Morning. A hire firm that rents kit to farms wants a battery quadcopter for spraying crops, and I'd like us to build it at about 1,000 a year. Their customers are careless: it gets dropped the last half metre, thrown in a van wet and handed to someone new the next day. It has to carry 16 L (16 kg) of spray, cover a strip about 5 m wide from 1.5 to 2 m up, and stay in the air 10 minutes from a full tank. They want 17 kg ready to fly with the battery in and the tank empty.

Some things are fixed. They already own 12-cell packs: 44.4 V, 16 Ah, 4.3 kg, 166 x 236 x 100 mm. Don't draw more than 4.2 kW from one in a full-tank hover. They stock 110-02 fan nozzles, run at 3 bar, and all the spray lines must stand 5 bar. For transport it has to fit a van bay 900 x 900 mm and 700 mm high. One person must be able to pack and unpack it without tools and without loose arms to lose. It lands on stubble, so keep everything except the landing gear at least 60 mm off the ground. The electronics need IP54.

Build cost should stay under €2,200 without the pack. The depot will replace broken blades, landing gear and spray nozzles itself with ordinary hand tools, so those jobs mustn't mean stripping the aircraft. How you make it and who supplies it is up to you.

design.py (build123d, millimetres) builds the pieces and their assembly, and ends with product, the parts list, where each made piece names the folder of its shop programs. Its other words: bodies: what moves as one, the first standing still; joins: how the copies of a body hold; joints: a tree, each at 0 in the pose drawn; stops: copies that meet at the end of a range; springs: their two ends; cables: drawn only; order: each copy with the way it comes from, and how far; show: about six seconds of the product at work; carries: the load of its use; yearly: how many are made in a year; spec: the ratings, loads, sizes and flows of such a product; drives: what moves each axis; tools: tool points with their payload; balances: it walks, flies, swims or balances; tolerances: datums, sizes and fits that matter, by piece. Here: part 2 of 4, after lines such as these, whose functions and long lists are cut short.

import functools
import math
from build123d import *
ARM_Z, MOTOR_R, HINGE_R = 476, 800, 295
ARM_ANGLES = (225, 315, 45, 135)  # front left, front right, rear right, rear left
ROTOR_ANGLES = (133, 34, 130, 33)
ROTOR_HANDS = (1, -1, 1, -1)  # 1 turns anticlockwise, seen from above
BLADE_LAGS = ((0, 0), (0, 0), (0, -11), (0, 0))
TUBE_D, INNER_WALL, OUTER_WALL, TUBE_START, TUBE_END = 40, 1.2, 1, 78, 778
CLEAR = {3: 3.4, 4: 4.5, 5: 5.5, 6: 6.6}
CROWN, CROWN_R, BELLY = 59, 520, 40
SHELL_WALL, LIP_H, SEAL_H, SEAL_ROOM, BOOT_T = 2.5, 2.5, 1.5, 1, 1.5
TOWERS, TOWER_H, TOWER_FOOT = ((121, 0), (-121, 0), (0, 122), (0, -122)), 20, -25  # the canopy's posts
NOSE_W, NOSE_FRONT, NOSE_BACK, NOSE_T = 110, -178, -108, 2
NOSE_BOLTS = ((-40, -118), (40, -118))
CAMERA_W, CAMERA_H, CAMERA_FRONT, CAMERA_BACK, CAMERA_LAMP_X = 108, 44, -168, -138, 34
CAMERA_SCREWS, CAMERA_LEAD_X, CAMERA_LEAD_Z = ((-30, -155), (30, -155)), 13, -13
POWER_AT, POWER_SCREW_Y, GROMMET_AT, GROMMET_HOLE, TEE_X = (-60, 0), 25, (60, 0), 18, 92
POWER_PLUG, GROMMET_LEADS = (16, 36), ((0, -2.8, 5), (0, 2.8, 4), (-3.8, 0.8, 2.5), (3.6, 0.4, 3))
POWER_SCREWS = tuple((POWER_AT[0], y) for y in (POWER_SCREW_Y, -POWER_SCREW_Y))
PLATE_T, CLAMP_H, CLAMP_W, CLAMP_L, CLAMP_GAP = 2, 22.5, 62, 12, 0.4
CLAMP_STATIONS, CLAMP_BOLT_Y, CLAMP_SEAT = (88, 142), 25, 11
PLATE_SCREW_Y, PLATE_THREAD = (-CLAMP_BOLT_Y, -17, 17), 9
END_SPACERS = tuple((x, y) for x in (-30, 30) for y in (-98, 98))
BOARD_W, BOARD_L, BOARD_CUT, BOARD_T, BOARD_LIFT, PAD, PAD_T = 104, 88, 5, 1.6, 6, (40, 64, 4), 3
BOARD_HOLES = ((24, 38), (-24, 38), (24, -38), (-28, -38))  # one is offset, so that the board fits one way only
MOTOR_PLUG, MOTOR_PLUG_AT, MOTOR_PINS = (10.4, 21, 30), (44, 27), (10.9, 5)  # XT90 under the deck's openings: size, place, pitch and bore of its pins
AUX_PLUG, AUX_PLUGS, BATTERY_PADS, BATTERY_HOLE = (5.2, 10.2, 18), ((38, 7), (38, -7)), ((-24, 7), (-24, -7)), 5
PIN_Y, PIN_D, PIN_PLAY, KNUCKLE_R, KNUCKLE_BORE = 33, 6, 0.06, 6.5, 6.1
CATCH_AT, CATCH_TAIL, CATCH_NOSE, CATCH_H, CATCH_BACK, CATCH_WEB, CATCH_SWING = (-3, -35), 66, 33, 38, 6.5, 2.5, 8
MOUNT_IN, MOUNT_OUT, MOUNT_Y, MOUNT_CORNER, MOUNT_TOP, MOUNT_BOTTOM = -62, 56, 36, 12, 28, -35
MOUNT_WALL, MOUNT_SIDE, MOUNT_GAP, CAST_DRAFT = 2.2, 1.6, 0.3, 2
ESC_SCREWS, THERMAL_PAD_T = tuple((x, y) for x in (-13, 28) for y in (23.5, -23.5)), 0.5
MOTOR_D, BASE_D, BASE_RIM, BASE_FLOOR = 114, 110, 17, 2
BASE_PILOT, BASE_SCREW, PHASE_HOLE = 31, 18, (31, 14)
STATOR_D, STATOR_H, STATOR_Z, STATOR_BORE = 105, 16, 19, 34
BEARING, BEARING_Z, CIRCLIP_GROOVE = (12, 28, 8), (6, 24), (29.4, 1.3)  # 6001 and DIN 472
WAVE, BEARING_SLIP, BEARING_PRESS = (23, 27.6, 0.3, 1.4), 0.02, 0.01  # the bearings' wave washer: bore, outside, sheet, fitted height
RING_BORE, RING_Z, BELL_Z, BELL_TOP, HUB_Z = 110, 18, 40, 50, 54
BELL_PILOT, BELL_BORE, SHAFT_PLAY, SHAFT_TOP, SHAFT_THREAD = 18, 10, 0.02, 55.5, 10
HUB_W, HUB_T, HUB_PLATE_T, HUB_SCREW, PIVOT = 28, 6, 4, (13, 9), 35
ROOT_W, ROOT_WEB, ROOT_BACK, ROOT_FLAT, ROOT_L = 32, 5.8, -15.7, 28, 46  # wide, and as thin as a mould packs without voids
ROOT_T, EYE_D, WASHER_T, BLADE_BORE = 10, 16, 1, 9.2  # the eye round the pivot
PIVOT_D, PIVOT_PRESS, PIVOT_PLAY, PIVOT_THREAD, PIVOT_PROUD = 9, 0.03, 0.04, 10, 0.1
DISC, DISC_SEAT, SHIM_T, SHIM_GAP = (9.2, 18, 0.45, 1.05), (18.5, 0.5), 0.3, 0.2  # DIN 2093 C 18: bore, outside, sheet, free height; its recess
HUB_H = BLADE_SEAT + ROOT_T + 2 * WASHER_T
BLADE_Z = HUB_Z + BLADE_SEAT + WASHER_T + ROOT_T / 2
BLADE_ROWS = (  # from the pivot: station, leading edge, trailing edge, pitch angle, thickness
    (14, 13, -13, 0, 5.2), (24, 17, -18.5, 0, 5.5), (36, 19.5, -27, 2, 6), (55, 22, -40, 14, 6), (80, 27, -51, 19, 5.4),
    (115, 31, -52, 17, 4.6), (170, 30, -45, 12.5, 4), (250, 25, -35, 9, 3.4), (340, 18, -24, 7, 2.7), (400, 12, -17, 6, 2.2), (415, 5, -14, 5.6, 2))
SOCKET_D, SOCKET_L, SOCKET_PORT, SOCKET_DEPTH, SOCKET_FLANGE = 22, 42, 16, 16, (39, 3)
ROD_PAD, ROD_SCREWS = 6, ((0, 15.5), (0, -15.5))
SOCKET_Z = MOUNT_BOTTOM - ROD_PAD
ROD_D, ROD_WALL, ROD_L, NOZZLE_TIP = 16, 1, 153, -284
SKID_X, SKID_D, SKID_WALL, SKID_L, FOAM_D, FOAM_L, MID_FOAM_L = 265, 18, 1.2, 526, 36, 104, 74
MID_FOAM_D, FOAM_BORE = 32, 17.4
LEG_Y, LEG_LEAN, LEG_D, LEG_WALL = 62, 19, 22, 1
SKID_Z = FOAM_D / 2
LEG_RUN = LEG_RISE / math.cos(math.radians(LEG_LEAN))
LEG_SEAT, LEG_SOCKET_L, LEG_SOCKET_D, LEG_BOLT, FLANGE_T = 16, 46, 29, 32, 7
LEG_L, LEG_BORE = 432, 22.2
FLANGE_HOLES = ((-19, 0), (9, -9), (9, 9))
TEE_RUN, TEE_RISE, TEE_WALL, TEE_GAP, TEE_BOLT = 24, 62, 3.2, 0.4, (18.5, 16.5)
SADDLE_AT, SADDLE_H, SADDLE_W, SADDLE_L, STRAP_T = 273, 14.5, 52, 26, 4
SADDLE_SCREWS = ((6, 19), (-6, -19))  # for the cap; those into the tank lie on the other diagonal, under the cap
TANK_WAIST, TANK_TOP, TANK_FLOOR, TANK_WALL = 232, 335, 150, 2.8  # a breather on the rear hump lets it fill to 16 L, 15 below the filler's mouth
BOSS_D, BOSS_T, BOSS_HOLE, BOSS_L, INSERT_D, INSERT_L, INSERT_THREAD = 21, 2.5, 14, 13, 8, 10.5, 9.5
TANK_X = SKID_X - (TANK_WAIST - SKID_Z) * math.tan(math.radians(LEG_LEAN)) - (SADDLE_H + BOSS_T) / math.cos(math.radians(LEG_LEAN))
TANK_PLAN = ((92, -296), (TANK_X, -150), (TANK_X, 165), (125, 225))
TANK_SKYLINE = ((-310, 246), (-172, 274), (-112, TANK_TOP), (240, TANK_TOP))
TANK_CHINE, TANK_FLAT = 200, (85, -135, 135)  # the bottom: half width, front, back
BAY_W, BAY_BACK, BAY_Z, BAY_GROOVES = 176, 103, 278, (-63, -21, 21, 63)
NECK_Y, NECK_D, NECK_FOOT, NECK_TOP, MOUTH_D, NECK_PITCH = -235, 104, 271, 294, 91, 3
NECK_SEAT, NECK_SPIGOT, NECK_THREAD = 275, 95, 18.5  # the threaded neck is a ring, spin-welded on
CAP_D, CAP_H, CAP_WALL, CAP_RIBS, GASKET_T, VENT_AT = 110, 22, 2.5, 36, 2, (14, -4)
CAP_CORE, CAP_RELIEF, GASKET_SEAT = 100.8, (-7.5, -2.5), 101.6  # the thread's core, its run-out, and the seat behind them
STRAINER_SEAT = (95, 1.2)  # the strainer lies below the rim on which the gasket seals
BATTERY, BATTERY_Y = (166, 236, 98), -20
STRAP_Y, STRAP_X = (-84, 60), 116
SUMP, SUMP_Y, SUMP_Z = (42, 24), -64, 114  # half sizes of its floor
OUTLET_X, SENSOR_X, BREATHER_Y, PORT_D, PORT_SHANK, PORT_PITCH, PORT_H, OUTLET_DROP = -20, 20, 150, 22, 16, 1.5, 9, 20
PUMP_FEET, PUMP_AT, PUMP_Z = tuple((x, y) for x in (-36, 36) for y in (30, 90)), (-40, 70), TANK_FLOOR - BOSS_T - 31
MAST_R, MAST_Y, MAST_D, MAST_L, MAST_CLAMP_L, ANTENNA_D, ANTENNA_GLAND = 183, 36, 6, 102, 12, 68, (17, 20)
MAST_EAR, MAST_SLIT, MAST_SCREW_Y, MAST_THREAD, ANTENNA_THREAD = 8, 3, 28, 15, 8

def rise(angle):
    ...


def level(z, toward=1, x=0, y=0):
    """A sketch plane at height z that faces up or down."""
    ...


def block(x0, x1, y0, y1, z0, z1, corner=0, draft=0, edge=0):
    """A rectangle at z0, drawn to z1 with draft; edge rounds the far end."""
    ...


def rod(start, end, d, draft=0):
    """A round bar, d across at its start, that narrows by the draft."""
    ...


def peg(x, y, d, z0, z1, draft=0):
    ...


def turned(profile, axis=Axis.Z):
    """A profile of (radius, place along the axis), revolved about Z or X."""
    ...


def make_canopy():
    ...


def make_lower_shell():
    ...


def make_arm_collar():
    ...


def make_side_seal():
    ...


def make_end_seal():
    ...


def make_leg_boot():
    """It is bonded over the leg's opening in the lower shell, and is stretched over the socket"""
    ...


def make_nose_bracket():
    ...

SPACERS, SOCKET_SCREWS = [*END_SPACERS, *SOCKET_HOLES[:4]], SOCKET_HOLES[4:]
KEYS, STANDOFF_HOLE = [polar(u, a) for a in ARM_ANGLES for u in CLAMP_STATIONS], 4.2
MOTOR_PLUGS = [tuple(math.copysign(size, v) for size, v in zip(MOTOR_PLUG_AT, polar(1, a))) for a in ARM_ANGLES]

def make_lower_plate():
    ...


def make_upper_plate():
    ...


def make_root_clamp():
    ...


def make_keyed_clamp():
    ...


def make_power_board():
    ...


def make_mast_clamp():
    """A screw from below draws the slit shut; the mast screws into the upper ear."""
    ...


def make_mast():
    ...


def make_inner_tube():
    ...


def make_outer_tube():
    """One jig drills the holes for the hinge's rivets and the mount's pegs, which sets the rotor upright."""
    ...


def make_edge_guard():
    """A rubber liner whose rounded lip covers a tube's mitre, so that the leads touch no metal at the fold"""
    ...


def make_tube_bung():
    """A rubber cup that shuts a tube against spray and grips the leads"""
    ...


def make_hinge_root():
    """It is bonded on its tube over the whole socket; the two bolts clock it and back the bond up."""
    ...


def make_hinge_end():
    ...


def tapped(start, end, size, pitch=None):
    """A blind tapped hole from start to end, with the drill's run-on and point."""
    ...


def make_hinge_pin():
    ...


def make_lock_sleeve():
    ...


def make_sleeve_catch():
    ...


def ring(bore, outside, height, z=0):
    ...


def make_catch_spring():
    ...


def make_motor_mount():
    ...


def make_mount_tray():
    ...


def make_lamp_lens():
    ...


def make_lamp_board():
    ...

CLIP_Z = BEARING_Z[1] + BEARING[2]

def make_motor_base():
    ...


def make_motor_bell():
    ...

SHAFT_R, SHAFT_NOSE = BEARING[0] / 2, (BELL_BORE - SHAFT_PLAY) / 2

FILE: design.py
SHAFT_PROFILE = [(0, BEARING_Z[0] - 2), (7.6, BEARING_Z[0] - 2), (8, BEARING_Z[0] - 1.6), (8, BEARING_Z[0]), (SHAFT_R, BEARING_Z[0]), (SHAFT_R, CLIP_Z - 0.9), (SHAFT_R - 0.4, CLIP_Z - 0.5),
                 (SHAFT_NOSE, CLIP_Z - 0.5), (SHAFT_NOSE, SHAFT_TOP - 0.8), (SHAFT_NOSE - 0.4, SHAFT_TOP), (0, SHAFT_TOP)]


def make_motor_shaft():
    with BuildPart() as shaft:
        add(turned(SHAFT_PROFILE))
        add(tapped((0, 0, SHAFT_TOP), (0, 0, SHAFT_TOP - SHAFT_THREAD), 5), mode=Mode.SUBTRACT)
    return shaft.part


SPACER_L, SHAFT_SPACER = BEARING_Z[1] - BEARING_Z[0] - BEARING[2], (BEARING[0] + 0.2, 16)


def make_shaft_spacer():
    """It lies between the inner rings, so that the shaft's screw clamps bell and bearings without loading the balls."""
    return ring(*SHAFT_SPACER, SPACER_L)


HUB_CORNER = HUB_W / 2 - HUB_SCREW[1]


def make_hub():
    with BuildPart() as hub:
        with BuildSketch():
            SlotCenterToCenter(2 * PIVOT, HUB_W)
        extrude(amount=HUB_T)
        with BuildSketch():  # its corners are the blades' stops
            RectangleRounded(2 * (HUB_SCREW[0] + HUB_CORNER), HUB_W, HUB_CORNER)
        extrude(amount=HUB_H)
        Hole(BELL_PILOT / 2)
        with GridLocations(2 * HUB_SCREW[0], 2 * HUB_SCREW[1], 2, 2):
            Hole(CLEAR[4] / 2)
        with Locations((0, 0, HUB_T)), GridLocations(2 * PIVOT, 0, 2, 1):
            CounterBoreHole(PIVOT_D / 2, DISC_SEAT[0] / 2, DISC_SEAT[1])
    return hub.part


def make_hub_plate():
    with BuildPart() as plate:
        with BuildSketch():
            SlotCenterToCenter(2 * PIVOT, HUB_W)
            Circle(5, mode=Mode.SUBTRACT)
            with GridLocations(2 * HUB_SCREW[0], 2 * HUB_SCREW[1], 2, 2):
                Circle(CLEAR[4] / 2, mode=Mode.SUBTRACT)
            with GridLocations(2 * PIVOT, 0, 2, 1):
                Circle(PIVOT_D / 2, mode=Mode.SUBTRACT)
        extrude(amount=HUB_PLATE_T)
    return plate.part


PIVOT_L, PIVOT_SEAT, PIVOT_R = HUB_H + HUB_PLATE_T + PIVOT_PROUD, (PIVOT_D + PIVOT_PRESS) / 2, (PIVOT_D - PIVOT_PLAY) / 2
PIVOT_PROFILE = [(0, PIVOT_L), (PIVOT_R - 0.4, PIVOT_L), (PIVOT_R, PIVOT_L - 0.4), (PIVOT_R, HUB_T), (PIVOT_SEAT, HUB_T - 0.6), (PIVOT_SEAT, 0), (5.5, 0), (5.5, -1.5), (5, -2), (0, -2)]


def make_pivot_pin():
    """Pressed into the hub from below and fitted in the hub plate, it carries the blade's pull in double shear; its screw only holds the plate down."""
    with BuildPart() as pin:
        add(turned(PIVOT_PROFILE))
        add(tapped((0, 0, PIVOT_L), (0, 0, PIVOT_L - PIVOT_THREAD), 5), mode=Mode.SUBTRACT)
    return pin.part


def blade_sections(count=17):
    """Upper and lower lines of the aerofoil, nose first, at even stations on a smooth curve through the rows."""
    rows, (first, *_), (last, *_) = BLADE_ROWS, BLADE_ROWS[0], BLADE_ROWS[-1]
    rates = [[(v - u) / (b[0] - a[0]) for u, v in zip(a, b)] for a, b in zip(rows, rows[1:])]
    slopes = [rates[0], *([2 * p * q / (p + q) if p * q > 0 else 0 for p, q in zip(a, b)] for a, b in zip(rates, rates[1:])), rates[-1]]
    for i in range(count):
        x = first + (last - first) * i / (count - 1)
        k = min(sum(r[0] <= x for r in rows), len(rows) - 1) - 1
        h = rows[k + 1][0] - rows[k][0]
        t = (x - rows[k][0]) / h
        _, lead, trail, pitch, thick = [(1 + 2 * t) * (1 - t) ** 2 * a + t * (1 - t) ** 2 * h * p + t * t * (3 - 2 * t) * b + t * t * (t - 1) * h * q
                                        for a, b, p, q in zip(rows[k], rows[k + 1], slopes[k], slopes[k + 1])]
        lines = []
        for side in (1, -1):
            line = []
            for j in range(9):
                c = (1 - math.cos(math.pi * j / 8)) / 2
                y = lead + (trail - lead) * c
                half = thick / 2 * math.sin(math.pi * j / 8) * (1.1 - 0.3 * c) / 0.96
                line.append(Vector(x, y, y * rise(pitch) + 0.012 * pitch * (lead - trail) * c * (1 - c) + side * half))
            lines.append(line)
        yield lines


def aerofoil(line):
    return Edge.make_spline(line, parameters=list(range(len(line))))


def blade_loft():
    return Solid.make_loft([Wire([aerofoil(upper), aerofoil(lower)]) for upper, lower in blade_sections()])


def blade_root():
    """A solid web with a raised eye; its faces run out into the aerofoil at a shallow angle."""
    r, face = ROOT_W / 2, ROOT_WEB / 2
    with BuildPart() as root:
        with BuildSketch():
            with Locations(((ROOT_L - r) / 2, 0)):
                SlotOverall(ROOT_L + r, ROOT_W)
        extrude(amount=face, taper=2)
        with BuildSketch(Plane.XZ) as side:
            Polygon((ROOT_BACK, 0), (ROOT_L + 1, 0), (ROOT_L + 1, 1), (ROOT_FLAT, face), (ROOT_BACK, face), align=None)
            fillet(side.vertices().group_by(Axis.Y)[-1].sort_by(Axis.X)[-1], 60)
        extrude(amount=ROOT_W, both=True, mode=Mode.INTERSECT)
        add(peg(0, 0, EYE_D, 0, ROOT_T / 2, 2))
        fillet(root.edges(Select.NEW), 0.8)
        mirror(about=Plane.XY)
    return root.part


@functools.cache
def make_blade_ccw():
    """Blades are weighed at both ends, and paired within 15 g mm."""
    with BuildPart() as blade:
        add(blade_loft())
        add(blade_root())
        Hole(BLADE_BORE / 2)
    return blade.part


def make_blade_cw():
    with BuildPart() as blade:
        add(make_blade_ccw())
        mirror(about=Plane.XZ, mode=Mode.REPLACE)
    return blade.part


# ---------------------------------------------------------------- drop rod

SOCKET_WAY, SOCKET_WAY_TOP, PORT_THREAD = 8, 10.5, 7  # the passage from the hose to the rod, and the port's thread
SOCKET_PROFILE = [(SOCKET_FLANGE[0] / 2, 0), (SOCKET_FLANGE[0] / 2, -SOCKET_FLANGE[1]), (SOCKET_D / 2, -SOCKET_FLANGE[1]), (SOCKET_D / 2, 14 - SOCKET_L), (ROD_D / 2 + 2, -SOCKET_L)]


def make_rod_socket():
    """Two screws from below clock it, and let the whole drop be changed."""
    with BuildPart() as socket:
        add(turned([(0, 0), *SOCKET_PROFILE, (ROD_D / 2 + 0.05, -SOCKET_L), (ROD_D / 2 + 0.05, SOCKET_DEPTH - SOCKET_L), (SOCKET_WAY / 2, SOCKET_DEPTH - SOCKET_L),
                    (SOCKET_WAY / 2, -SOCKET_WAY_TOP), (0, -SOCKET_WAY_TOP)]))
        with Locations(*ROD_SCREWS):
            Hole(CLEAR[4] / 2)
        add([rod((-SOCKET_D / 2, 0, -SOCKET_PORT), (PORT_THREAD - SOCKET_D / 2, 0, -SOCKET_PORT), 10), rod((-SOCKET_D / 2, 0, -SOCKET_PORT), (0, 0, -SOCKET_PORT), 9)], mode=Mode.SUBTRACT)  # M10 x 1 port
    return socket.part


def make_drop_rod():
    return ring(ROD_D - 2 * ROD_WALL, ROD_D, ROD_L)


# ---------------------------------------------------------------- landing gear

FLANGE_PLANE = Plane((0, 0, 0), x_dir=Vector(1, 0, 0).rotate(Axis.Y, LEG_LEAN), z_dir=Vector(0, 0, 1).rotate(Axis.Y, LEG_LEAN))


@functools.cache
def leg_socket_casting():
    """Along the leg, from where its axis meets the lower plate."""
    with BuildPart() as socket:
        add(block(-26, 17.5, -16.4, 16.4, 14, -18, 4, 1.5))
        split(bisect_by=FLANGE_PLANE.offset(-FLANGE_T), keep=Keep.TOP)
        add(peg(0, 0, LEG_SOCKET_D + 0.8, 8, -LEG_SOCKET_L, 1))
        add(block(-4.5, 4.5, -LEG_SOCKET_D / 2 - 0.5, LEG_SOCKET_D / 2 + 0.5, 8, -LEG_BOLT - 6, 1, 1))  # flats for the cross bolt and its nut
        split(bisect_by=FLANGE_PLANE, keep=Keep.BOTTOM)
        add([peg(0, 0, LEG_D - 0.5, -LEG_SOCKET_L, -LEG_SEAT - 0.4, 1.2), peg(0, 0, 15, -LEG_SEAT - 1, 6, 3)], mode=Mode.SUBTRACT)
    return socket.part


def make_leg_socket():
    with BuildPart() as socket:
        add(leg_socket_casting())
        add(turned([(0, -LEG_SOCKET_L), (LEG_BORE / 2, -LEG_SOCKET_L), (LEG_BORE / 2, -LEG_SEAT), (0, LEG_BORE / 2 / rise(59) - LEG_SEAT)]), mode=Mode.SUBTRACT)
        add(rod((0, -20, -LEG_BOLT), (0, 20, -LEG_BOLT), CLEAR[4]), mode=Mode.SUBTRACT)
        add([FLANGE_PLANE * cut for x, y in FLANGE_HOLES for cut in tapped((x, y, 0), (x, y, -FLANGE_T - 1), 4)], mode=Mode.SUBTRACT)
    return socket.part


def make_leg():
    """From its top end downward."""
    with BuildPart() as leg:
        add(ring(LEG_D - 2 * LEG_WALL, LEG_D, LEG_L, -LEG_L))
        add(rod((0, -LEG_D, LEG_SEAT - LEG_BOLT), (0, LEG_D, LEG_SEAT - LEG_BOLT), CLEAR[4]), mode=Mode.SUBTRACT)
    return leg.part


def make_skid():
    return ring(SKID_D - 2 * SKID_WALL, SKID_D, SKID_L, -SKID_L / 2)


def make_end_foam():
    return ring(FOAM_BORE, FOAM_D, FOAM_L)


def make_middle_foam():
    return ring(FOAM_BORE, MID_FOAM_D, MID_FOAM_L)


TEE_EAR, TEE_BOSS = 4.4, 10


@functools.cache
def make_tee_half():
    """Half the tee that clamps a leg (along y) to its skid (along x). One screw passes it; the other half's cuts its thread in the boss."""
    run, stem, (bx, by) = SKID_D / 2 + TEE_WALL, LEG_D / 2 + TEE_WALL, TEE_BOLT
    with BuildPart() as tee:
        add(turned([(0, -TEE_RUN), (SKID_D / 2, -TEE_RUN), (run, 0.8 - TEE_RUN), (run, TEE_RUN - 0.8), (SKID_D / 2, TEE_RUN), (0, TEE_RUN)], Axis.X))
        add(turned([(0, 0), (run - 1, 0), (stem, run), (stem, TEE_RISE - 0.8), (LEG_D / 2, TEE_RISE), (0, TEE_RISE)]).rotate(Axis.X, -90))
        with BuildSketch(level(0)) as web:
            Polygon((1 - TEE_RUN, 0), (TEE_RUN - 1, 0), (TEE_RUN - 0.5, by + 4), (stem - 2, TEE_RISE - 14), (2 - stem, TEE_RISE - 14), (0.5 - TEE_RUN, by + 4), align=None)
            fillet(web.vertices().filter_by(lambda v: abs(v.X) > TEE_RUN - 0.7), 5)
        extrude(amount=TEE_EAR, taper=2)
        add(peg(-bx, by, 7.8, 1, TEE_BOSS, 1.5))
        split(bisect_by=level(TEE_GAP), keep=Keep.TOP)
        add([rod((-TEE_RUN - 1, 0, 0), (TEE_RUN + 1, 0, 0), SKID_D), rod((0, 0, 0), (0, TEE_RISE + 1, 0), LEG_D - 6), rod((0, LEG_RUN - LEG_SEAT - LEG_L, 0), (0, TEE_RISE + 1, 0), LEG_D)], mode=Mode.SUBTRACT)
        for x, d in ((bx, 3.9), (-bx, 2.8)):
            with Locations((x, by)):
                Hole(d / 2)
    return tee.part


SADDLE_SINK = 11.4


def make_tank_saddle():
    """It lies between leg and tank; the gap to its cap lets the screws squeeze the leg."""
    with BuildPart() as saddle:
        with BuildSketch(Plane.YZ) as profile:
            with Locations((0, (SADDLE_H + CLAMP_GAP) / 2)):
                Rectangle(SADDLE_W, SADDLE_H - CLAMP_GAP)
            Circle(LEG_D / 2, mode=Mode.SUBTRACT)
            fillet(profile.vertices(), 0.6)
        extrude(amount=SADDLE_L / 2, both=True)
        with Locations(*SADDLE_SCREWS):
            Hole(2)
        with Locations(*(level(CLAMP_GAP, -1, -x, y) for x, y in SADDLE_SCREWS)):
            CounterSinkHole(CLEAR[5] / 2, SADDLE_SINK / 2, counter_sink_angle=90)
    return saddle.part


def make_saddle_cap():
    with BuildPart() as cap:
        with BuildSketch(Plane.YZ) as profile:
            with Locations((0, CLAMP_GAP + STRAP_T / 2)):
                Rectangle(SADDLE_W, STRAP_T)
            Circle(LEG_D / 2 + 2.5)
            Circle(LEG_D / 2, mode=Mode.SUBTRACT)
            split(bisect_by=Plane.ZX.offset(CLAMP_GAP), keep=Keep.TOP)
            fillet(profile.vertices(), 0.6)
        extrude(amount=SADDLE_L / 2, both=True)
        with Locations(*((-x, y) for x, y in SADDLE_SCREWS)):
            Hole(CLEAR[4] / 2)
    return cap.part


# ---------------------------------------------------------------- tank

@functools.cache
def tank_form(inset=0.0):
    """The tank's skin, or with the wall as inset its room. Its flanks lean with the legs."""
    plan, flat_x, flat_front, flat_back = [*TANK_PLAN, *((-x, y) for x, y in reversed(TANK_PLAN))], *TANK_FLAT
    with BuildSketch() as waist:
        Polygon(*plan, align=None)
        if inset:
            offset(amount=-inset / math.cos(math.radians(LEG_LEAN)), kind=Kind.INTERSECTION)
        fillet(waist.vertices(), 50 - inset)
    with BuildSketch(Plane.YZ) as skyline:
        Polygon((TANK_SKYLINE[0][0], 100), (TANK_SKYLINE[-1][0], 100), *TANK_SKYLINE[::-1], align=None)
        fillet(skyline.vertices().filter_by(lambda v: -200 < v.X < 0), 30)
        if inset:
            offset(amount=-inset)
    with BuildPart() as upper:
        extrude(level(TANK_WAIST) * waist.sketch, TANK_TOP - TANK_WAIST + 5, taper=LEG_LEAN)
        extrude(skyline.sketch, 200, both=True, mode=Mode.INTERSECT)
        fillet([e for f in upper.faces() if f.normal_at().Z > 0.6 for e in f.edges() if abs(e.center().X) > 1 or not -280 < e.center().Y < 150], 10 - inset)
    with BuildPart() as lower:  # funnels to the sump
        extrude(level(TANK_WAIST) * waist.sketch, TANK_WAIST - TANK_FLOOR - inset, taper=LEG_LEAN)
        mirror(about=level(TANK_WAIST), mode=Mode.REPLACE)
        drop = TANK_CHINE - TANK_FLOOR
        for x, y, run in ((flat_x, 0, TANK_X - flat_x), (-flat_x, 0, TANK_X - flat_x), (0, flat_front, flat_front - TANK_PLAN[0][1]), (0, flat_back, TANK_PLAN[-1][1] - flat_back)):
            out = Vector(x, y).normalized() * drop - Vector(0, 0, run)
            split(bisect_by=Plane((x, y, TANK_FLOOR), z_dir=out).offset(-inset), keep=Keep.BOTTOM)
        fillet([e for f in lower.faces() if f.normal_at().Z < -0.6 for e in f.edges()], 10 - inset)
    with BuildPart() as form:
        add([upper.part, lower.part])
        add(block(-BAY_W / 2 - 10 - inset, BAY_W / 2 + 10 + inset, -200, BAY_BACK + 10 + inset, TANK_TOP + 5, BAY_Z - inset, 22 + inset, 7, 6 + inset), mode=Mode.SUBTRACT)
        fillet(form.edges(Select.NEW), 7 - inset)
        top = TANK_FLOOR + inset + 1  # the sump keeps the outlet covered as the aircraft pitches
        flare = top - SUMP_Z - inset * math.sqrt(2)
        add(block(-SUMP[0] - flare, SUMP[0] + flare, SUMP_Y - SUMP[1] - flare, SUMP_Y + SUMP[1] + flare, top, SUMP_Z + inset, 18 + flare, 45, 8 - inset))
        fillet(form.edges(Select.NEW), 4 + inset)
        wider = inset * rise(30)
        for x in BAY_GROOVES:
            add(block(x - 12 - wider, x + 12 + wider, -128 - wider, BAY_BACK - 16 + wider, BAY_Z + 1 - inset, BAY_Z - 5 - inset, 9 + wider, 30), mode=Mode.SUBTRACT)
        add(block(inset - 63, 63 - inset, TANK_PLAN[0][1] + 1 + inset, -150, TANK_WAIST + 2, NECK_FOOT - inset, 24 - inset, 3, 7 - inset))
        fillet(form.edges(Select.NEW), 2 + inset)
        r, foot, flare = NECK_D / 2 - inset, NECK_FOOT - inset, 0.6 * inset
        with Locations((0, NECK_Y)):
            add(turned([(0, foot - 20), (r + flare, foot - 20), (r + flare, foot + flare / 6), (r, foot + 2.5), (r, NECK_SEAT - inset), (0, NECK_SEAT - inset)]))
    return form.part


def leg_frame(side, y):
    """z runs up the leg from its skid, x outward."""
    return Pos(side * SKID_X, y, SKID_Z) * Rot(0, 0, 90 - side * 90) * Rot(0, -LEG_LEAN, 0)


LEGS = [leg_frame(side, y) for side in (-1, 1) for y in (-LEG_Y, LEG_Y)]
PUMP = Pos(*PUMP_AT, PUMP_Z) * Rot(0, 0, -90)
# Blind bosses with inserts, z outward, for the saddles, the straps and the pump. They are spin-welded into the wall, so that no joint is wetted
SADDLE_NUTS = [leg * Pos(-SADDLE_H - BOSS_T, y, SADDLE_AT - x) * Rot(0, 90, 0) for leg in LEGS for x, y in SADDLE_SCREWS]
STRAP_NUTS = [Pos(x, y, TANK_TOP) for y in STRAP_Y for x in (-STRAP_X, STRAP_X)]
PUMP_NUTS = [PUMP * Pos(x, y, TANK_FLOOR - PUMP_Z) * Rot(180, 0, 0) for x, y in PUMP_FEET]
TANK_NUTS = SADDLE_NUTS + STRAP_NUTS + PUMP_NUTS
# Spin-welded bosses, z inward: outlet, level sensor and breather
PORTS = [Pos(OUTLET_X, SUMP_Y, SUMP_Z), Pos(SENSOR_X, SUMP_Y, SUMP_Z), Pos(0, BREATHER_Y, TANK_TOP) * Rot(180, 0, 0)]


def make_tank():
    with BuildPart() as tank:
        add(tank_form())
        add(tank_form(TANK_WALL), mode=Mode.SUBTRACT)
        add([place * peg(0, 0, BOSS_HOLE, -6, 1) for place in TANK_NUTS], mode=Mode.SUBTRACT)
        add(peg(0, NECK_Y, NECK_SPIGOT, NECK_SEAT - 6, NECK_SEAT + 1), mode=Mode.SUBTRACT)
        add([place * peg(0, 0, PORT_D, -1, 6) for place in PORTS], mode=Mode.SUBTRACT)
    return tank.part


NECK_H = NECK_TOP - NECK_SEAT
NECK_PROFILE = [(NECK_D / 2 - 2.5, NECK_H), (NECK_D / 2, NECK_H - 2.5), (NECK_D / 2, 0), (NECK_SPIGOT / 2 - 0.1, 0), (NECK_SPIGOT / 2 - 0.1, -TANK_WALL)]


def make_filler_neck():
    r, depth = STRAINER_SEAT[0] / 2, STRAINER_SEAT[1]
    return turned([(MOUTH_D / 2, NECK_H - depth), (r, NECK_H - depth), (r, NECK_H), *NECK_PROFILE, (MOUTH_D / 2, -TANK_WALL)])


VENT_NIPPLE, VENT_BORE, VENT_H, CAP_RIM = 11, 7, 5, CAP_WALL - CAP_H


@functools.cache
def cap_moulding():
    """From the underside of its roof; the room for the neck is still solid."""
    with BuildPart() as cap:
        add(peg(0, 0, CAP_D, CAP_RIM, CAP_WALL, 1))
        fillet(cap.edges().sort_by(Axis.Z)[-1], 3)
        with PolarLocations(CAP_D / 2 - 0.4, CAP_RIBS):
            add(peg(0, 0, 3.4, CAP_RIM, -1, 1))
        add(peg(0, 0, CAP_D - 24, CAP_WALL + 1, CAP_WALL - 0.6, 30), mode=Mode.SUBTRACT)
        add(peg(*VENT_AT, VENT_NIPPLE, 1, CAP_WALL + VENT_H, 1))
        add(peg(*VENT_AT, VENT_BORE + 0.1, 0, CAP_WALL + VENT_H, 0.7), mode=Mode.SUBTRACT)
    return cap.part


def make_tank_cap():
    with BuildPart() as cap:
        add(cap_moulding())
        add([peg(0, 0, GASKET_SEAT, CAP_RIM, 0), peg(0, 0, NECK_D, CAP_RIM, CAP_RELIEF[0]), peg(0, 0, NECK_D + 0.3, *CAP_RELIEF)], mode=Mode.SUBTRACT)
    return cap.part


def make_cap_gasket():
    return ring(MOUTH_D, GASKET_SEAT + 0.6, GASKET_T)


def make_damping_pad():
    w, l, r = PAD
    return block(-w / 2, w / 2, -l / 2, l / 2, 0, PAD_T, r)


# ---------------------------------------------------------------- standard parts

CAP_HEADS = {3: (5.5, 3, 2.5), 4: (7, 4, 3), 5: (8.5, 5, 4)}  # ISO 4762: diameter, height, key
BUTTON_HEADS = {3: (5.7, 1.65, 2), 4: (7.6, 2.2, 2.5), 5: (9.5, 2.75, 3), 6: (10.5, 3.3, 4)}  # ISO 7380


def hexagon(flats, z0, z1):
    with BuildPart() as part:
        with BuildSketch(level(z0)):
            RegularPolygon(flats / 2, 6, major_radius=False)
        extrude(amount=z1 - z0)
    return part.part


def make_screw(size, length, heads=BUTTON_HEADS):
    d, h, key = heads[size]
    crown = [(d / 2, h - 0.4), (d / 2 - 0.4, h)] if heads is CAP_HEADS else [(d / 2, 0.15 * h), (0.45 * d, 0.4 * h), (0.35 * d, 0.76 * h), (0.6 * key, h)]
    with BuildPart() as screw:
        add(turned([(0, -length), (size / 2 - 0.4, -length), (size / 2, 0.4 - length), (size / 2, 0), (d / 2, 0), *crown, (0, h)]))
        add(hexagon(key, 0.45 * h, h), mode=Mode.SUBTRACT)
    return screw.part


def make_sunk_screw():
    with BuildPart() as screw:
        add(turned([(0, -25), (2, -25), (2.5, -24.5), (2.5, -3.1), (5.6, 0), (0, 0)]))
        add(hexagon(3, -2.2, 0), mode=Mode.SUBTRACT)
    return screw.part


def make_tapping_screw(length):
    with BuildPart() as screw:
        add(turned([(0, -length), (0.35, -length), (1.75, 2.8 - length), (1.75, 0), (3.3, 0), (3.3, 1.7), (2.25, 2.9), (0, 2.9)]))
        with PolarLocations(0, 2, angular_range=180):
            add(block(-1.7, 1.7, -0.4, 0.4, 1.4, 3), mode=Mode.SUBTRACT)
    return screw.part


def make_lock_nut():
    with BuildPart() as nut:
        add([hexagon(7, 0, 3.2), turned([(0, 3.2), (3.3, 3.2), (2.8, 5), (0, 5)])])
        Hole(2)
    return nut.part


NUT_H = 5.2  # ISO 4032 M6


def make_mast_nut():
    with BuildPart() as nut:
        add(hexagon(10, 0, NUT_H))
        Hole(MAST_D / 2)
    return nut.part


def make_spacer():
    with BuildPart() as spacer:
        add([hexagon(7, 0, 2 * CLAMP_H), peg(0, 0, 4, 0, -8)])
        add(peg(0, 0, 4, 2 * CLAMP_H, 2 * CLAMP_H - 9), mode=Mode.SUBTRACT)
    return spacer.part


def make_tank_boss():
    r, bore = BOSS_HOLE / 2 - 0.1, INSERT_D / 2
    return turned([(bore, BOSS_T), (BOSS_D / 2, BOSS_T), (BOSS_D / 2, 0), (r, 0), (r, 1 - BOSS_L), (r - 1, -BOSS_L), (0, -BOSS_L), (0, -INSERT_L), (bore, -INSERT_L)])


def make_tank_insert():
    """It comes moulded into its boss; its knurl and groove are drawn plain"""
    r = INSERT_D / 2
    return turned([(2.5, BOSS_T), (r, BOSS_T), (r, -INSERT_L), (0, -INSERT_L), (0, -INSERT_THREAD), (2.5, -INSERT_THREAD)])


BLIND_RIVET_D = 4  # body diameter
BLIND_RIVET_GRIP = 4.0
BLIND_RIVET_HEAD = 8.4  # head diameter
BLIND_RIVET_RIM = 0.15  # thickness of the head's rim, over the sheet
BLIND_RIVET_CROWN = 0.25  # height of the head over the sheet
BLIND_RIVET_SINK = 1.27  # depth of the 120 degree countersink, 0 for a dome head
BLIND_RIVET_BULB = 5.8  # diameter of the set blind end
BLIND_RIVET_MANDREL = 2.45  # mandrel diameter


def make_blind_rivet_body():
    bore, back = BLIND_RIVET_MANDREL / 2, -BLIND_RIVET_GRIP
    with BuildPart() as body:
        with BuildSketch(Plane.XZ):
            with BuildLine():
                Polyline((BLIND_RIVET_HEAD / 2, BLIND_RIVET_RIM), (BLIND_RIVET_HEAD / 2, 0), (BLIND_RIVET_D / 2, -BLIND_RIVET_SINK), (BLIND_RIVET_D / 2, back))
                Spline((BLIND_RIVET_D / 2, back), (BLIND_RIVET_BULB / 2, back - 0.4 * BLIND_RIVET_D), (0.54 * BLIND_RIVET_D, back - BLIND_RIVET_D), tangents=((1, 0), (-0.2, -1)))  # swollen by the mandrel
                Polyline((0.54 * BLIND_RIVET_D, back - BLIND_RIVET_D), (bore, back - BLIND_RIVET_D), (bore, BLIND_RIVET_CROWN))
                ThreePointArc((bore, BLIND_RIVET_CROWN), (0.32 * BLIND_RIVET_HEAD, BLIND_RIVET_RIM + 0.72 * (BLIND_RIVET_CROWN - BLIND_RIVET_RIM)), (BLIND_RIVET_HEAD / 2, BLIND_RIVET_RIM))
            make_face()
        revolve(axis=Axis.Z)
    return body.part


def make_blind_rivet_mandrel():
    top, tail = 0.3 * BLIND_RIVET_CROWN, -BLIND_RIVET_GRIP - BLIND_RIVET_D
    with BuildPart() as mandrel:
        with Locations((0, 0, (top + tail) / 2)):
            Cylinder(BLIND_RIVET_MANDREL / 2, top - tail)  # broken off inside the head
        with Locations((0, 0, tail - 0.2 * BLIND_RIVET_D)):
            Cylinder(0.46 * BLIND_RIVET_D, 0.4 * BLIND_RIVET_D)
        fillet(mandrel.edges().group_by(Axis.Z)[0], 0.25 * BLIND_RIVET_D)
    return mandrel.part


def make_disc_spring():
    """Drawn free, from its outer edge down; its seat presses it 0.35 flatter."""
    bore, outside, sheet, free = DISC
    return turned([(outside / 2, 0), (outside / 2, -sheet), (bore / 2, -free), (bore / 2, sheet - free)])


def make_wave_washer():
    """3.4 high when free. It is drawn with one wave, 0.2 into its seat"""
    bore, outside, sheet, high = WAVE
    with BuildPart() as washer:
        with BuildSketch(Plane.XZ):
            with BuildLine():
                under, over = (ThreePointArc((-outside / 2, z - 0.2), (0, z + high - sheet), (outside / 2, z - 0.2), mode=Mode.PRIVATE) for z in (0, sheet))
                add([under, over, Edge.make_line(under @ 0, over @ 0), Edge.make_line(under @ 1, over @ 1)])
            make_face()
        extrude(amount=outside, both=True)
        add(ring(bore, outside - 0.02, 2 * high, -1), mode=Mode.INTERSECT)
    return washer.part


def make_o_ring():
    with BuildPart() as seal:
        Torus(20.5, 1)  # 39 x 2: it stretches onto the tube
    return seal.part


def make_circlip():
    with BuildPart() as clip:
        with BuildSketch():
            Circle(CIRCLIP_GROOVE[0] / 2)
            with Locations((0.5, 0)):
                Circle(12.3, mode=Mode.SUBTRACT)
            with Locations((13, 0)):
                Rectangle(8, 5, mode=Mode.SUBTRACT)
        extrude(amount=1.2)
    return clip.part


def make_grommet():
    r = GROMMET_HOLE / 2
    with BuildPart() as grommet:
        add(turned([(0, -2), (r + 2.5, -2), (r + 2.5, 0), (r + 0.5, 0), (r + 0.5, SHELL_WALL), (r + 1.3, SHELL_WALL), (r, SHELL_WALL + 2), (0, SHELL_WALL + 2)]))
        for x, y, d in GROMMET_LEADS:
            with Locations((x, y)):
                Hole(d / 2)
    return grommet.part


def make_skid_plug():
    r = SKID_D / 2 - SKID_WALL + 0.25
    return turned([(0, -12), (r - 1, -12), (r, -9), (r - 1, -9), (r, -6), (r - 1, -6), (r, -3), (r, 0), (SKID_D / 2 + 2, 0), (SKID_D / 2 + 2, 3), (SKID_D / 2, 5), (0, 5)])


# ---------------------------------------------------------------- units as sold

def make_stator():
    """36 wound teeth on a spoked lamination stack"""
    with BuildPart() as stator:
        with BuildSketch():
            Circle(STATOR_D / 2)
            Circle(STATOR_BORE / 2, mode=Mode.SUBTRACT)
            with PolarLocations(STATOR_D / 2, 36):
                Rectangle(7, 2.2, mode=Mode.SUBTRACT)
            with PolarLocations(28.5, 6):
                Circle(6, mode=Mode.SUBTRACT)
        extrude(amount=STATOR_H)
        add(turned([(37, -1), (39, -3), (46, -3), (48, -1), (48, STATOR_H + 1), (46, STATOR_H + 3), (39, STATOR_H + 3), (37, STATOR_H + 1)]))
    return stator.part


def make_magnet_ring():
    """A steel yoke with 42 magnets, half a millimetre from the stator."""
    with BuildPart() as rotor:
        with BuildSketch(level(STATOR_Z - RING_Z)):
            Circle(RING_BORE / 2 + 0.5)
            Circle(STATOR_D / 2 + 0.5, mode=Mode.SUBTRACT)
            with PolarLocations(STATOR_D / 2, 42):
                Rectangle(4.6, 1.2, mode=Mode.SUBTRACT)
        extrude(amount=STATOR_H)
        add(ring(RING_BORE, MOTOR_D, BELL_Z - RING_Z))
    return rotor.part


ESC_BOX = (-18, 34, 28, 18)  # from, to, half width, height


def make_speed_controller():
    with BuildPart() as case:
        add(block(*ESC_BOX[:2], -ESC_BOX[2], ESC_BOX[2], 0, ESC_BOX[3], 3, 0, 1.5))
        add([peg(x, y, 3, 0, 7) for x, y in ESC_SCREWS], mode=Mode.SUBTRACT)
    return case.part


def make_thermal_pad():
    """It carries the controller's heat into the tray, which hangs in the rotor's wash."""
    with BuildPart() as pad:
        add(block(*ESC_BOX[:2], -ESC_BOX[2], ESC_BOX[2], 0, -THERMAL_PAD_T, 3))
        with Locations(*ESC_SCREWS):
            Hole(CLEAR[3] / 2)
    return pad.part


def make_module(width, length, height):
    """A potted avionics case with a row of keyed sockets at each end"""
    with BuildPart() as case:
        add(block(-width / 2, width / 2, -length / 2, length / 2, 0, height, 4, 0, 1.5))
        with Locations((0, 0, height / 2)), GridLocations(13, length, int(width // 15), 2):
            Box(10, 8, 5, mode=Mode.SUBTRACT)
    return case.part


def make_plug(width, length, height):
    """A mated pair of keyed power plugs; the cut corners are the key"""
    with BuildPart() as plug:
        with BuildSketch() as plan:
            Rectangle(width, length)
            chamfer(plan.vertices().group_by(Axis.Y)[0], width / 3.5)
        extrude(amount=height)
    return plug.part


def make_power_socket():
    x, y = (size / 2 for size in POWER_PLUG)
    with BuildPart() as socket:
        add([block(-x - 2, x + 2, -POWER_SCREW_Y - 5, POWER_SCREW_Y + 5, 0, -7, 4), block(-x, x, -y, y, 0, 10, 2)])
        add([peg(0, y, CLEAR[4], 0, -7) for y in (POWER_SCREW_Y, -POWER_SCREW_Y)], mode=Mode.SUBTRACT)
    return socket.part


def make_camera():
    depth = CAMERA_BACK - CAMERA_FRONT
    with BuildPart() as camera:
        with BuildSketch(Plane.XZ.offset(-CAMERA_BACK)):
            with Locations((0, CAMERA_H / 2 - 2)):
                RectangleRounded(CAMERA_W, CAMERA_H - 4, 15)
            with Locations((0, CAMERA_H - 8)):
                RectangleRounded(52, 16, 5)
        extrude(amount=depth)
        fillet(camera.faces().sort_by(Axis.Y)[0].edges(), 3)
        add([rod((x, CAMERA_FRONT, CAMERA_H / 2 - 2), (x, CAMERA_FRONT + 3, CAMERA_H / 2 - 2), 17) for x in (-CAMERA_LAMP_X, 0, CAMERA_LAMP_X)], mode=Mode.SUBTRACT)
        with BuildSketch(Plane.XZ.offset(-CAMERA_FRONT)):  # the lens's bay between the lamps
            with Locations((0, CAMERA_H / 2 - 6)):
                RectangleRounded(30, CAMERA_H - 8, 5)
        extrude(amount=-2, mode=Mode.SUBTRACT)
        add([peg(x, y, 4, 0, 8) for x, y in CAMERA_SCREWS], mode=Mode.SUBTRACT)
    return camera.part


def make_camera_eye():
    return turned([(0, 0), (8.5, 0), (8.5, 3), (6, 4.6), (0, 5.2)])


def make_antenna():
    with BuildPart() as antenna:
        add(turned([(0, 0), (6, 0), (7, 5), (ANTENNA_D / 2 - 2, 5), (ANTENNA_D / 2, 8), (ANTENNA_D / 2, 14), (ANTENNA_D / 2 - 6, 19), (0, 20)]))
        fillet(antenna.edges().filter_by(GeomType.CIRCLE).filter_by(lambda e: e.radius > 20), 3)
        add([peg(0, 0, MAST_D, 0, ANTENNA_THREAD + 1), ring(ANTENNA_D - 22, ANTENNA_D - 19.6, 3, 18.4)], mode=Mode.SUBTRACT)  # thread, and the seam round its lid
        add(peg(*ANTENNA_GLAND, 7, 6, 0, 8))
    return antenna.part


def make_battery():
    w, l, h = BATTERY
    with BuildPart() as battery:
        add(block(2 - w / 2, w / 2 - 2, 2 - l / 2, l / 2 - 2, 0, h, 5, 0, 3))
        with GridLocations(w - 30, l - 22, 2, 2):  # corner guards
            add([block(-15, 15, -11, 11, 0, 16, 4), block(-15, 15, -11, 11, h - 16, h + 1.5, 4)])
        add(block(-0.8, 0.8, -l / 2, 3 - l / 2, 0, h), mode=Mode.SUBTRACT)
    return battery.part


def make_battery_strap():
    """Its two ends are drawn as one, with the buckle shut"""
    w, _, h = BATTERY
    foot = TANK_TOP + BOSS_T - BAY_Z
    under = [(STRAP_X + 10, foot), (STRAP_X - 8, foot), (w / 2 - 2.5, h), (2.5 - w / 2, h), (8 - STRAP_X, foot), (-STRAP_X - 10, foot)]
    over = [(x + math.copysign(0.8 * (abs(x) < STRAP_X), x), z + 1.5) for x, z in under]
    with BuildPart() as strap:
        with BuildSketch(Plane.XZ):
            Polygon(*under, *over[::-1], align=None)
        extrude(amount=12.5, both=True)
        add(block(-52, -22, -15, 15, h + 1.5, h + 6, 3))  # buckle
        with GridLocations(2 * STRAP_X, 0, 2, 1):
            Hole(CLEAR[5] / 2)
    return strap.part


PUMP_HEAD, PUMP_OUTLET = (-22, 22), 32

def make_pump_case():
    """About the motor's axis, which runs along y"""
    top = TANK_FLOOR - BOSS_T - PUMP_Z
    with BuildPart() as pump:
        add([block(-44, 44, 22, 98, top - 3, top, 6), block(-14, 14, 26, 94, 10, top - 3), rod((0, PUMP_HEAD[1], 0), (0, 96, 0), 46)])
        add([block(-26, 26, *PUMP_HEAD, -26, 26, 8), rod((0, PUMP_HEAD[0], 0), (0, PUMP_HEAD[0] - 22, 0), 21), rod((0, -8, 0), (-PUMP_OUTLET, -8, 0), 19)])
        add([rod((0, 6, 0), (0, 19, 0), 24), rod((0, 6, 0), (0, 97, 0), 6.1), rod((0, 36, 0), (0, 84, 0), 21)], mode=Mode.SUBTRACT)
        add([rod((0, PUMP_HEAD[0] - 22, 0), (0, PUMP_HEAD[0], 0), 12), rod((0, PUMP_HEAD[0], 0), (0, 2, 0), 13), rod((0, -8, 0), (-PUMP_OUTLET, -8, 0), 12)], mode=Mode.SUBTRACT)
        add([peg(x, y, CLEAR[5], top - 3, top) for x, y in PUMP_FEET], mode=Mode.SUBTRACT)
    return pump.part


def make_pump_rotor():
    with BuildPart() as rotor:
        add([rod((0, 8, 0), (0, 89.9, 0), 6), rod((0, 36.1, 0), (0, 83.9, 0), 20), rod((1.5, 8, 0), (1.5, 16, 0), 16)])
    return rotor.part


def make_flow_meter():
    with BuildPart() as meter:
        add([peg(0, 0, 12, 0, -8), peg(0, 0, 19, 0, 44), rod((0, -13, 22), (0, 13, 22), 32)])
        add([peg(0, 0, 7, -8, 44), peg(0, 0, 12, 44, 35)], mode=Mode.SUBTRACT)
    return meter.part


def push_in_tee(top):
    """Two push-in mouths for 8 mm hose along y; the stem along z ends at top."""
    with BuildPart() as tee:
        add([rod((0, -10, 0), (0, 10, 0), 12), peg(0, 0, 12, 0, top)])
        for s in (1, -1):
            add([rod((0, s * 7, 0), (0, s * 20, 0), 15), rod((0, s * 20, 0), (0, s * 23, 0), 12)])
        add([rod((0, -23, 0), (0, 23, 0), 8), peg(0, 0, 7, 0, top)], mode=Mode.SUBTRACT)
    return tee.part


def make_main_tee():
    return push_in_tee(-20)


def make_side_tee():
    with BuildPart() as tee:
        add([push_in_tee(-22), peg(0, 0, 9, 4.5, 12)])
        add([peg(0, 0, 3, 12, 5.5), peg(0, 0, 8, -7, -22)], mode=Mode.SUBTRACT)
    return tee.part


def make_hose_fitting():
    with BuildPart() as fitting:
        add([peg(0, 0, 10, 0, -6.5), hexagon(14, 0, 6), peg(0, 0, 13.6, 6, 17), peg(0, 0, 14, 18, 20), peg(0, 0, 10, 17, 18)])
        add([peg(0, 0, 6, -6.5, 20), peg(0, 0, 8, 4, 20)], mode=Mode.SUBTRACT)
    return fitting.part


def make_hose_clip():
    with BuildPart() as clip:
        with BuildSketch():
            Circle(TUBE_D / 2 + 1.3)
            with Locations((TUBE_D / 2 + 4, 0)):
                Rectangle(8, 4)
            with Locations((TUBE_D / 2 + 11, 0)):
                Circle(6.2)
                Circle(4.3, mode=Mode.SUBTRACT)
            Circle(TUBE_D / 2, mode=Mode.SUBTRACT)
        extrude(amount=6)
    return clip.part


ROD_TOP = SOCKET_Z - SOCKET_L + SOCKET_DEPTH
NOZZLE_L = ROD_TOP - ROD_L - NOZZLE_TIP


def make_nozzle_body():
    """From the end of the rod; the drip-stop valve points inboard."""
    with BuildPart() as body:
        add(turned([(0, 14), (10.5, 14), (10.5, -2), (9, -4), (9, -28), (11, -30), (11, 22 - NOZZLE_L), (0, 22 - NOZZLE_L)]))
        add([rod((0, 0, -13), (-20, 0, -13), 18), rod((-16, 0, -13), (-31, 0, -13), 29), rod((-31, 0, -13), (-45, 0, -13), 16)])
        add([peg(0, 0, ROD_D + 0.1, 0, 14), peg(0, 0, 7, 0, 22 - NOZZLE_L)], mode=Mode.SUBTRACT)
    return body.part


def make_nozzle_cap():
    """From the jet's mouth."""
    with BuildPart() as cap:
        add(turned([(1, 0), (4, 0), (5, 5), (11, 8), (14, 14), (14, 28), (11, 28), (11, 22), (3.5, 22), (3.5, 6), (1, 3)]))
        with PolarLocations(0, 2, 90):
            add(block(12, 19, -1.6, 1.6, 12, 27, 1))
    return cap.part


def make_bush(bore, outside, grip, flange):
    """A rubber bush with its flange below z = 0 and a barb behind the wall."""
    r = outside / 2
    return turned([(bore / 2, -1.5), (flange / 2, -1.5), (flange / 2, 0), (r, 0), (r, grip), (r + 0.6, grip), (r - 0.6, grip + 2), (bore / 2, grip + 2)])


def make_port_boss():
    """From the tank's skin; its spigot ends flush with the inside"""
    r, bore = PORT_D / 2 - 0.1, PORT_SHANK / 2
    return turned([(bore, TANK_WALL), (r, TANK_WALL), (r, 0), (16, 0), (16, -3), (12, -3), (12, -PORT_H), (bore, -PORT_H)])


def make_tank_outlet():
    """A swivel elbow whose mouth lies below the sump's floor"""
    z = -PORT_H - OUTLET_DROP
    with BuildPart() as outlet:
        add([peg(0, 0, PORT_SHANK, -PORT_H, 2), hexagon(22, -PORT_H, -PORT_H - 6), peg(0, 0, 21, -PORT_H - 6, z - 11), rod((0, 0, z), (-26, 0, z), 20)])
        add([peg(0, 0, 12.4, 2, z - 7), rod((0, 0, z), (-26, 0, z), 12)], mode=Mode.SUBTRACT)
    return outlet.part


def make_level_sensor():
    with BuildPart() as sensor:
        add([hexagon(22, -PORT_H, -PORT_H - 6), peg(0, 0, PORT_SHANK, -PORT_H - 14, 2), peg(0, 0, 12, 2, 22)])
    return sensor.part


def make_breather():
    """It lets air out as the tank fills and in as it empties; its float shuts it against slosh"""
    with BuildPart() as breather:
        add([peg(0, 0, PORT_SHANK, -PORT_H, 2), hexagon(22, -PORT_H, -PORT_H - 6), peg(0, 0, 21, -PORT_H - 6, -PORT_H - 16)])
        add([peg(0, 0, 10, 2, -PORT_H - 14), rod((-11, 0, -PORT_H - 10), (11, 0, -PORT_H - 10), 5)], mode=Mode.SUBTRACT)
    return breather.part


def make_strainer():
    r, rim = MOUTH_D / 2 - 0.6, STRAINER_SEAT[0] / 2 - 0.4
    with BuildPart() as strainer:
        add(turned([(0, -40), (r - 8, -40), (r, 0), (rim, 0), (rim, 0.7), (r - 1, 0.7), (r - 8.8, -39), (0, -39)]))
        with Locations((0, 0, -40)), GridLocations(10, 0, 5, 1):
            Box(2, 48, 4, mode=Mode.SUBTRACT)
    return strainer.part


def make_vent_plug():
    """From the top of the cap's nipple; its tether ends in a pull ring."""
    with BuildPart() as plug:
        add(peg(0, 0, VENT_BORE + 1.2, -CAP_WALL - VENT_H, -CAP_WALL - VENT_H - 2, 25))  # barb
        add([peg(0, 0, VENT_BORE, 0, -CAP_WALL - VENT_H), peg(0, 0, 16, 0, 2), peg(0, 0, 9, 2, 6, 8), block(-34, -6, -2.5, 2.5, 0, 1.5)])
        with Locations((-41, 0)):
            add(ring(10, 18, 1.5))
        Hole(1.5)
    return plug.part


# ---------------------------------------------------------------- places

FLIP, ALONG = Rot(180, 0, 0), Rot(0, 90, 0)
BODY = Pos(0, 0, ARM_Z)
FLOOR_Z, LOWER_Z, DECK_Z = ARM_Z - BELLY, ARM_Z - CLAMP_H - PLATE_T, ARM_Z + CLAMP_H + PLATE_T
BOARD_Z = LOWER_Z + PLATE_T + BOARD_LIFT
ARMS = [BODY * Rot(0, 0, a) for a in ARM_ANGLES]
CLAMPS = [arm * Pos(u, 0, 0) * side for side in (FLIP, Pos()) for arm in ARMS for u in CLAMP_STATIONS]
HINGES = [arm * Pos(HINGE_R, 0, 0) for arm in ARMS]
CATCHES = [hinge * Pos(*CATCH_AT) * Rot(-90, 0, 0) for hinge in HINGES]
PINS = [hinge * Pos(x, y) for hinge in HINGES for x, y in ((0, PIN_Y), CATCH_AT)]
MOUNTS = [arm * Pos(MOTOR_R, 0, 0) for arm in ARMS]
MOTORS = [mount * Pos(0, 0, MOUNT_TOP) for mount in MOUNTS]
ROTORS = [motor * Rot(0, 0, turn - a) for motor, turn, a in zip(MOTORS, ROTOR_ANGLES, ARM_ANGLES)]
PIVOTS = [rotor * Rot(0, 0, 180 * j) * Pos(PIVOT, 0, BLADE_Z) for rotor in ROTORS for j in (0, 1)]
LAGS = [lag for pair in BLADE_LAGS for lag in pair]
BLADES = [(pivot * Rot(0, 0, lag), ROTOR_HANDS[i // 2]) for i, (pivot, lag) in enumerate(zip(PIVOTS, LAGS))]
SKIDS = [Pos(s * SKID_X, 0, SKID_Z) * Rot(-90, 0, 0) for s in (-1, 1)]
TEES = [leg * Rot(90, 90, 0) * Rot(0, turn, 0) for leg in LEGS for turn in (0, 180)]
LEG_OUT = [Rot(90 * s, 0, 0) for s in (-1, 1, 1, -1)]  # the heads of their cross bolts face front and rear
MAST_FOOT = MAST_SLIT / 2
MAST = ARMS[1] * Pos(MAST_R, MAST_Y, MAST_FOOT)
CAP = Pos(0, NECK_Y, NECK_TOP + 0.8 * GASKET_T)
METER = PUMP * Pos(-PUMP_OUTLET, -8, 0) * Rot(0, -90, 0)
PMU_AT, HUB_AT, RECEIVER_AT = (0, 74), (0, -74), (82, 0)  # on the upper plate
HALF_TURN = Rot(0, 0, 180)
SQUARE = [(x, y) for x in (1, -1) for y in (1, -1)]

if __name__ == "__main__":
    collar, clamp, inner_tube, outer_tube = make_arm_collar(), make_root_clamp(), make_inner_tube(), make_outer_tube()
    hinge_root, hinge_end, hinge_pin, sleeve, catch, spring = make_hinge_root(), make_hinge_end(), make_hinge_pin(), make_lock_sleeve(), make_sleeve_catch(), make_catch_spring()
    mount, tray, lens, lamp_board, base, bell = make_motor_mount(), make_mount_tray(), make_lamp_lens(), make_lamp_board(), make_motor_base(), make_motor_bell()
    shaft, shaft_spacer, hub, hub_plate, blade_ccw, blade_cw = make_motor_shaft(), make_shaft_spacer(), make_hub(), make_hub_plate(), make_blade_ccw(), make_blade_cw()
    keyed_clamp, guard, bung, pivot_pin, boot = make_keyed_clamp(), make_edge_guard(), make_tube_bung(), make_pivot_pin(), make_leg_boot()
    side_seal, end_seal, thermal_pad, port_boss, tank_boss = make_side_seal(), make_end_seal(), make_thermal_pad(), make_port_boss(), make_tank_boss()
    rivet, mandrel, disc_spring, wave_washer, knuckle_washer = make_blind_rivet_body(), make_blind_rivet_mandrel(), make_disc_spring(), make_wave_washer(), ring(6.4, 12, 0.5)
    rod_socket, drop_rod, leg_socket, leg, skid, tee_half = make_rod_socket(), make_drop_rod(), make_leg_socket(), make_leg(), make_skid(), make_tee_half()
    end_foam, middle_foam, saddle, saddle_cap = make_end_foam(), make_middle_foam(), make_tank_saddle(), make_saddle_cap()
    stator, magnet_ring, esc, nozzle_body, nozzle_cap = make_stator(), make_magnet_ring(), make_speed_controller(), make_nozzle_body(), make_nozzle_cap()
    fitting, hose_clip, side_tee, strap, eye, skid_plug = make_hose_fitting(), make_hose_clip(), make_side_tee(), make_battery_strap(), make_camera_eye(), make_skid_plug()
    motor_plug, aux_plug, spacer, sunk_screw, tank_insert = make_plug(*MOTOR_PLUG), make_plug(*AUX_PLUG), make_spacer(), make_sunk_screw(), make_tank_insert()
    inner_ring, outer_ring, circlip, o_ring = ring(BEARING[0], 17.1, BEARING[2]), ring(17.7, *BEARING[1:]), make_circlip(), make_o_ring()
    m3x8, m4x8, m4x12, m4x30, m4x35 = (make_screw(*size) for size in ((3, 8), (4, 8), (4, 12), (4, 30), (4, 35)))
    m4x10, m5x10, m5x12 = (make_screw(*size) for size in ((4, 10), (5, 10), (5, 12)))
    cap_m4x16, cap_m4x20, cap_m4x55 = (make_screw(4, length, CAP_HEADS) for length in (16, 20, 55))
    tapping_screw, lock_nut, mast_nut = make_tapping_screw(13), make_lock_nut(), make_mast_nut()
    insert, standoff = ring(4, 5, 6, -6), ring(3, STANDOFF_HOLE, PLATE_T + BOARD_LIFT)
    phase_bush = make_bush(10.4, PHASE_HOLE[1] + 0.4, MOUNT_WALL + BASE_FLOOR, 17)
    m4_washer, m5_washer, shaft_washer = ring(4.3, 9, 0.8), ring(5.3, 10, 1), ring(5.3, 15, 1.2)
    blade_washer, blade_shim = ring(BLADE_BORE, 20, WASHER_T), ring(BLADE_BORE, 20, SHIM_T)
    assembly = Compound(children=[
        BODY * make_lower_shell(),  # Lower shell-1
        BODY * make_canopy(),  # Canopy-1
        *[BODY * Pos(x, y, TOWER_H) * FLIP * insert for x, y in TOWERS],  # Canopy insert
        *[BODY * Pos(x, y, TOWER_H) * FLIP * spacer for x, y in TOWERS],  # Canopy post
        *[BODY * Pos(x, y, TOWER_FOOT - SHELL_WALL) * FLIP * m4x10 for x, y in TOWERS],  # Canopy screw, nylon patch
        *[BODY * turn * side_seal for turn in (Pos(), HALF_TURN)],  # Side seal
        *[BODY * turn * end_seal for turn in (Pos(), HALF_TURN)],  # End seal
        *[BODY * turn * Pos(0, y, 0) * boot for turn, ys in ((HALF_TURN, (LEG_Y, -LEG_Y)), (Pos(), (-LEG_Y, LEG_Y))) for y in ys],  # Leg boot
        *[Pos(x, y, LOWER_Z) * insert for x, y in END_SPACERS],  # Shell insert
        Pos(0, 0, FLOOR_Z - NOSE_T) * make_nose_bracket(),  # Nose bracket-1
        *[Pos(x, y, FLOOR_Z - NOSE_T) * FLIP * m4x12 for x, y in NOSE_BOLTS],  # Nose bolt
        *[Pos(x, y, FLOOR_Z + SHELL_WALL) * lock_nut for x, y in NOSE_BOLTS],  # Nose nut
        Pos(0, 0, FLOOR_Z) * make_camera(),  # Camera-1
        *[Pos(x, CAMERA_FRONT + 3, FLOOR_Z + CAMERA_H / 2 - 2) * Rot(90, 0, 0) * eye for x in (-CAMERA_LAMP_X, CAMERA_LAMP_X)],  # Camera lamp
        Pos(0, CAMERA_FRONT + 3, FLOOR_Z + CAMERA_H / 2 - 2) * Rot(90, 0, 0) * eye,  # Camera lens-1
        *[Pos(x, y, FLOOR_Z - NOSE_T) * FLIP * m4x8 for x, y in CAMERA_SCREWS],  # Camera screw, nylon patch
        Pos(*POWER_AT, FLOOR_Z) * make_power_socket(),  # Power socket-1
        Pos(*POWER_AT, FLOOR_Z - 7) * FLIP * make_plug(*POWER_PLUG, 22),  # Battery plug-1
        *[Pos(x, y, FLOOR_Z + SHELL_WALL + 6.5) * insert for x, y in POWER_SCREWS],  # Floor insert
        *[Pos(x, y, FLOOR_Z - 7) * FLIP * cap_m4x16 for x, y in POWER_SCREWS],  # Inlet screw, nylon patch
        *[Pos(s * TEE_X, 0, FLOOR_Z + SHELL_WALL) * m3x8 for s in (-1, 1)],  # Floor screw, nylon patch
        Pos(*GROMMET_AT, FLOOR_Z) * make_grommet(),  # Grommet-1
        *[Pos(s * TEE_X, 0, FLOOR_Z - 12) * side_tee for s in (-1, 1)],  # Side tee
        Pos(0, 0, LOWER_Z) * make_lower_plate(),  # Lower plate-1
        Pos(0, 0, DECK_Z - PLATE_T) * make_upper_plate(),  # Upper plate-1
        *[at * keyed_clamp for at in CLAMPS[::2]],  # Keyed clamp
        *[at * clamp for at in CLAMPS[1::2]],  # Root clamp
        *[at * Pos(0, CLAMP_BOLT_Y, CLAMP_SEAT) * cap_m4x20 for at in CLAMPS],  # Clamp bolt, thread lock
        *[at * Pos(0, y, CLAMP_H + PLATE_T) * m4x10 for at in CLAMPS for y in PLATE_SCREW_Y],  # Plate screw, thread lock
        *[Pos(x, y, LOWER_Z + PLATE_T) * spacer for x, y in SPACERS],  # Spacer
        *[Pos(x, y, DECK_Z) * m4x8 for x, y in SPACERS],  # Deck screw, thread lock
        *[Pos(x, y, LOWER_Z) * standoff for x, y in BOARD_HOLES],  # Board standoff
        Pos(0, 0, BOARD_Z) * make_power_board(),  # Power board-1
        *[Pos(x, y, BOARD_Z + BOARD_T) * m3x8 for x, y in BOARD_HOLES],  # Board screw, thread lock
        *[Pos(x, y, BOARD_Z + BOARD_T) * motor_plug for x, y in MOTOR_PLUGS],  # Motor plug
        *[Pos(x, y, BOARD_Z + BOARD_T) * Rot(0, 0, 90) * aux_plug for x, y in AUX_PLUGS],  # Auxiliary plug
        Pos(0, 0, DECK_Z) * make_damping_pad(),  # Damping pad-1
        Pos(0, 0, DECK_Z + PAD_T) * make_module(47, 73, 17),  # Flight controller-1
        Pos(*PMU_AT, DECK_Z) * Rot(0, 0, 90) * make_module(34, 53, 14),  # Power module-1
        Pos(*HUB_AT, DECK_Z) * Rot(0, 0, 90) * make_module(36, 56, 12),  # Bus hub-1
        Pos(*RECEIVER_AT, DECK_Z) * make_module(31, 50, 13),  # Radio receiver-1
        ARMS[1] * Pos(MAST_R, 0, 0) * make_mast_clamp(),  # Mast clamp-1
        MAST * make_mast(),  # Mast-1
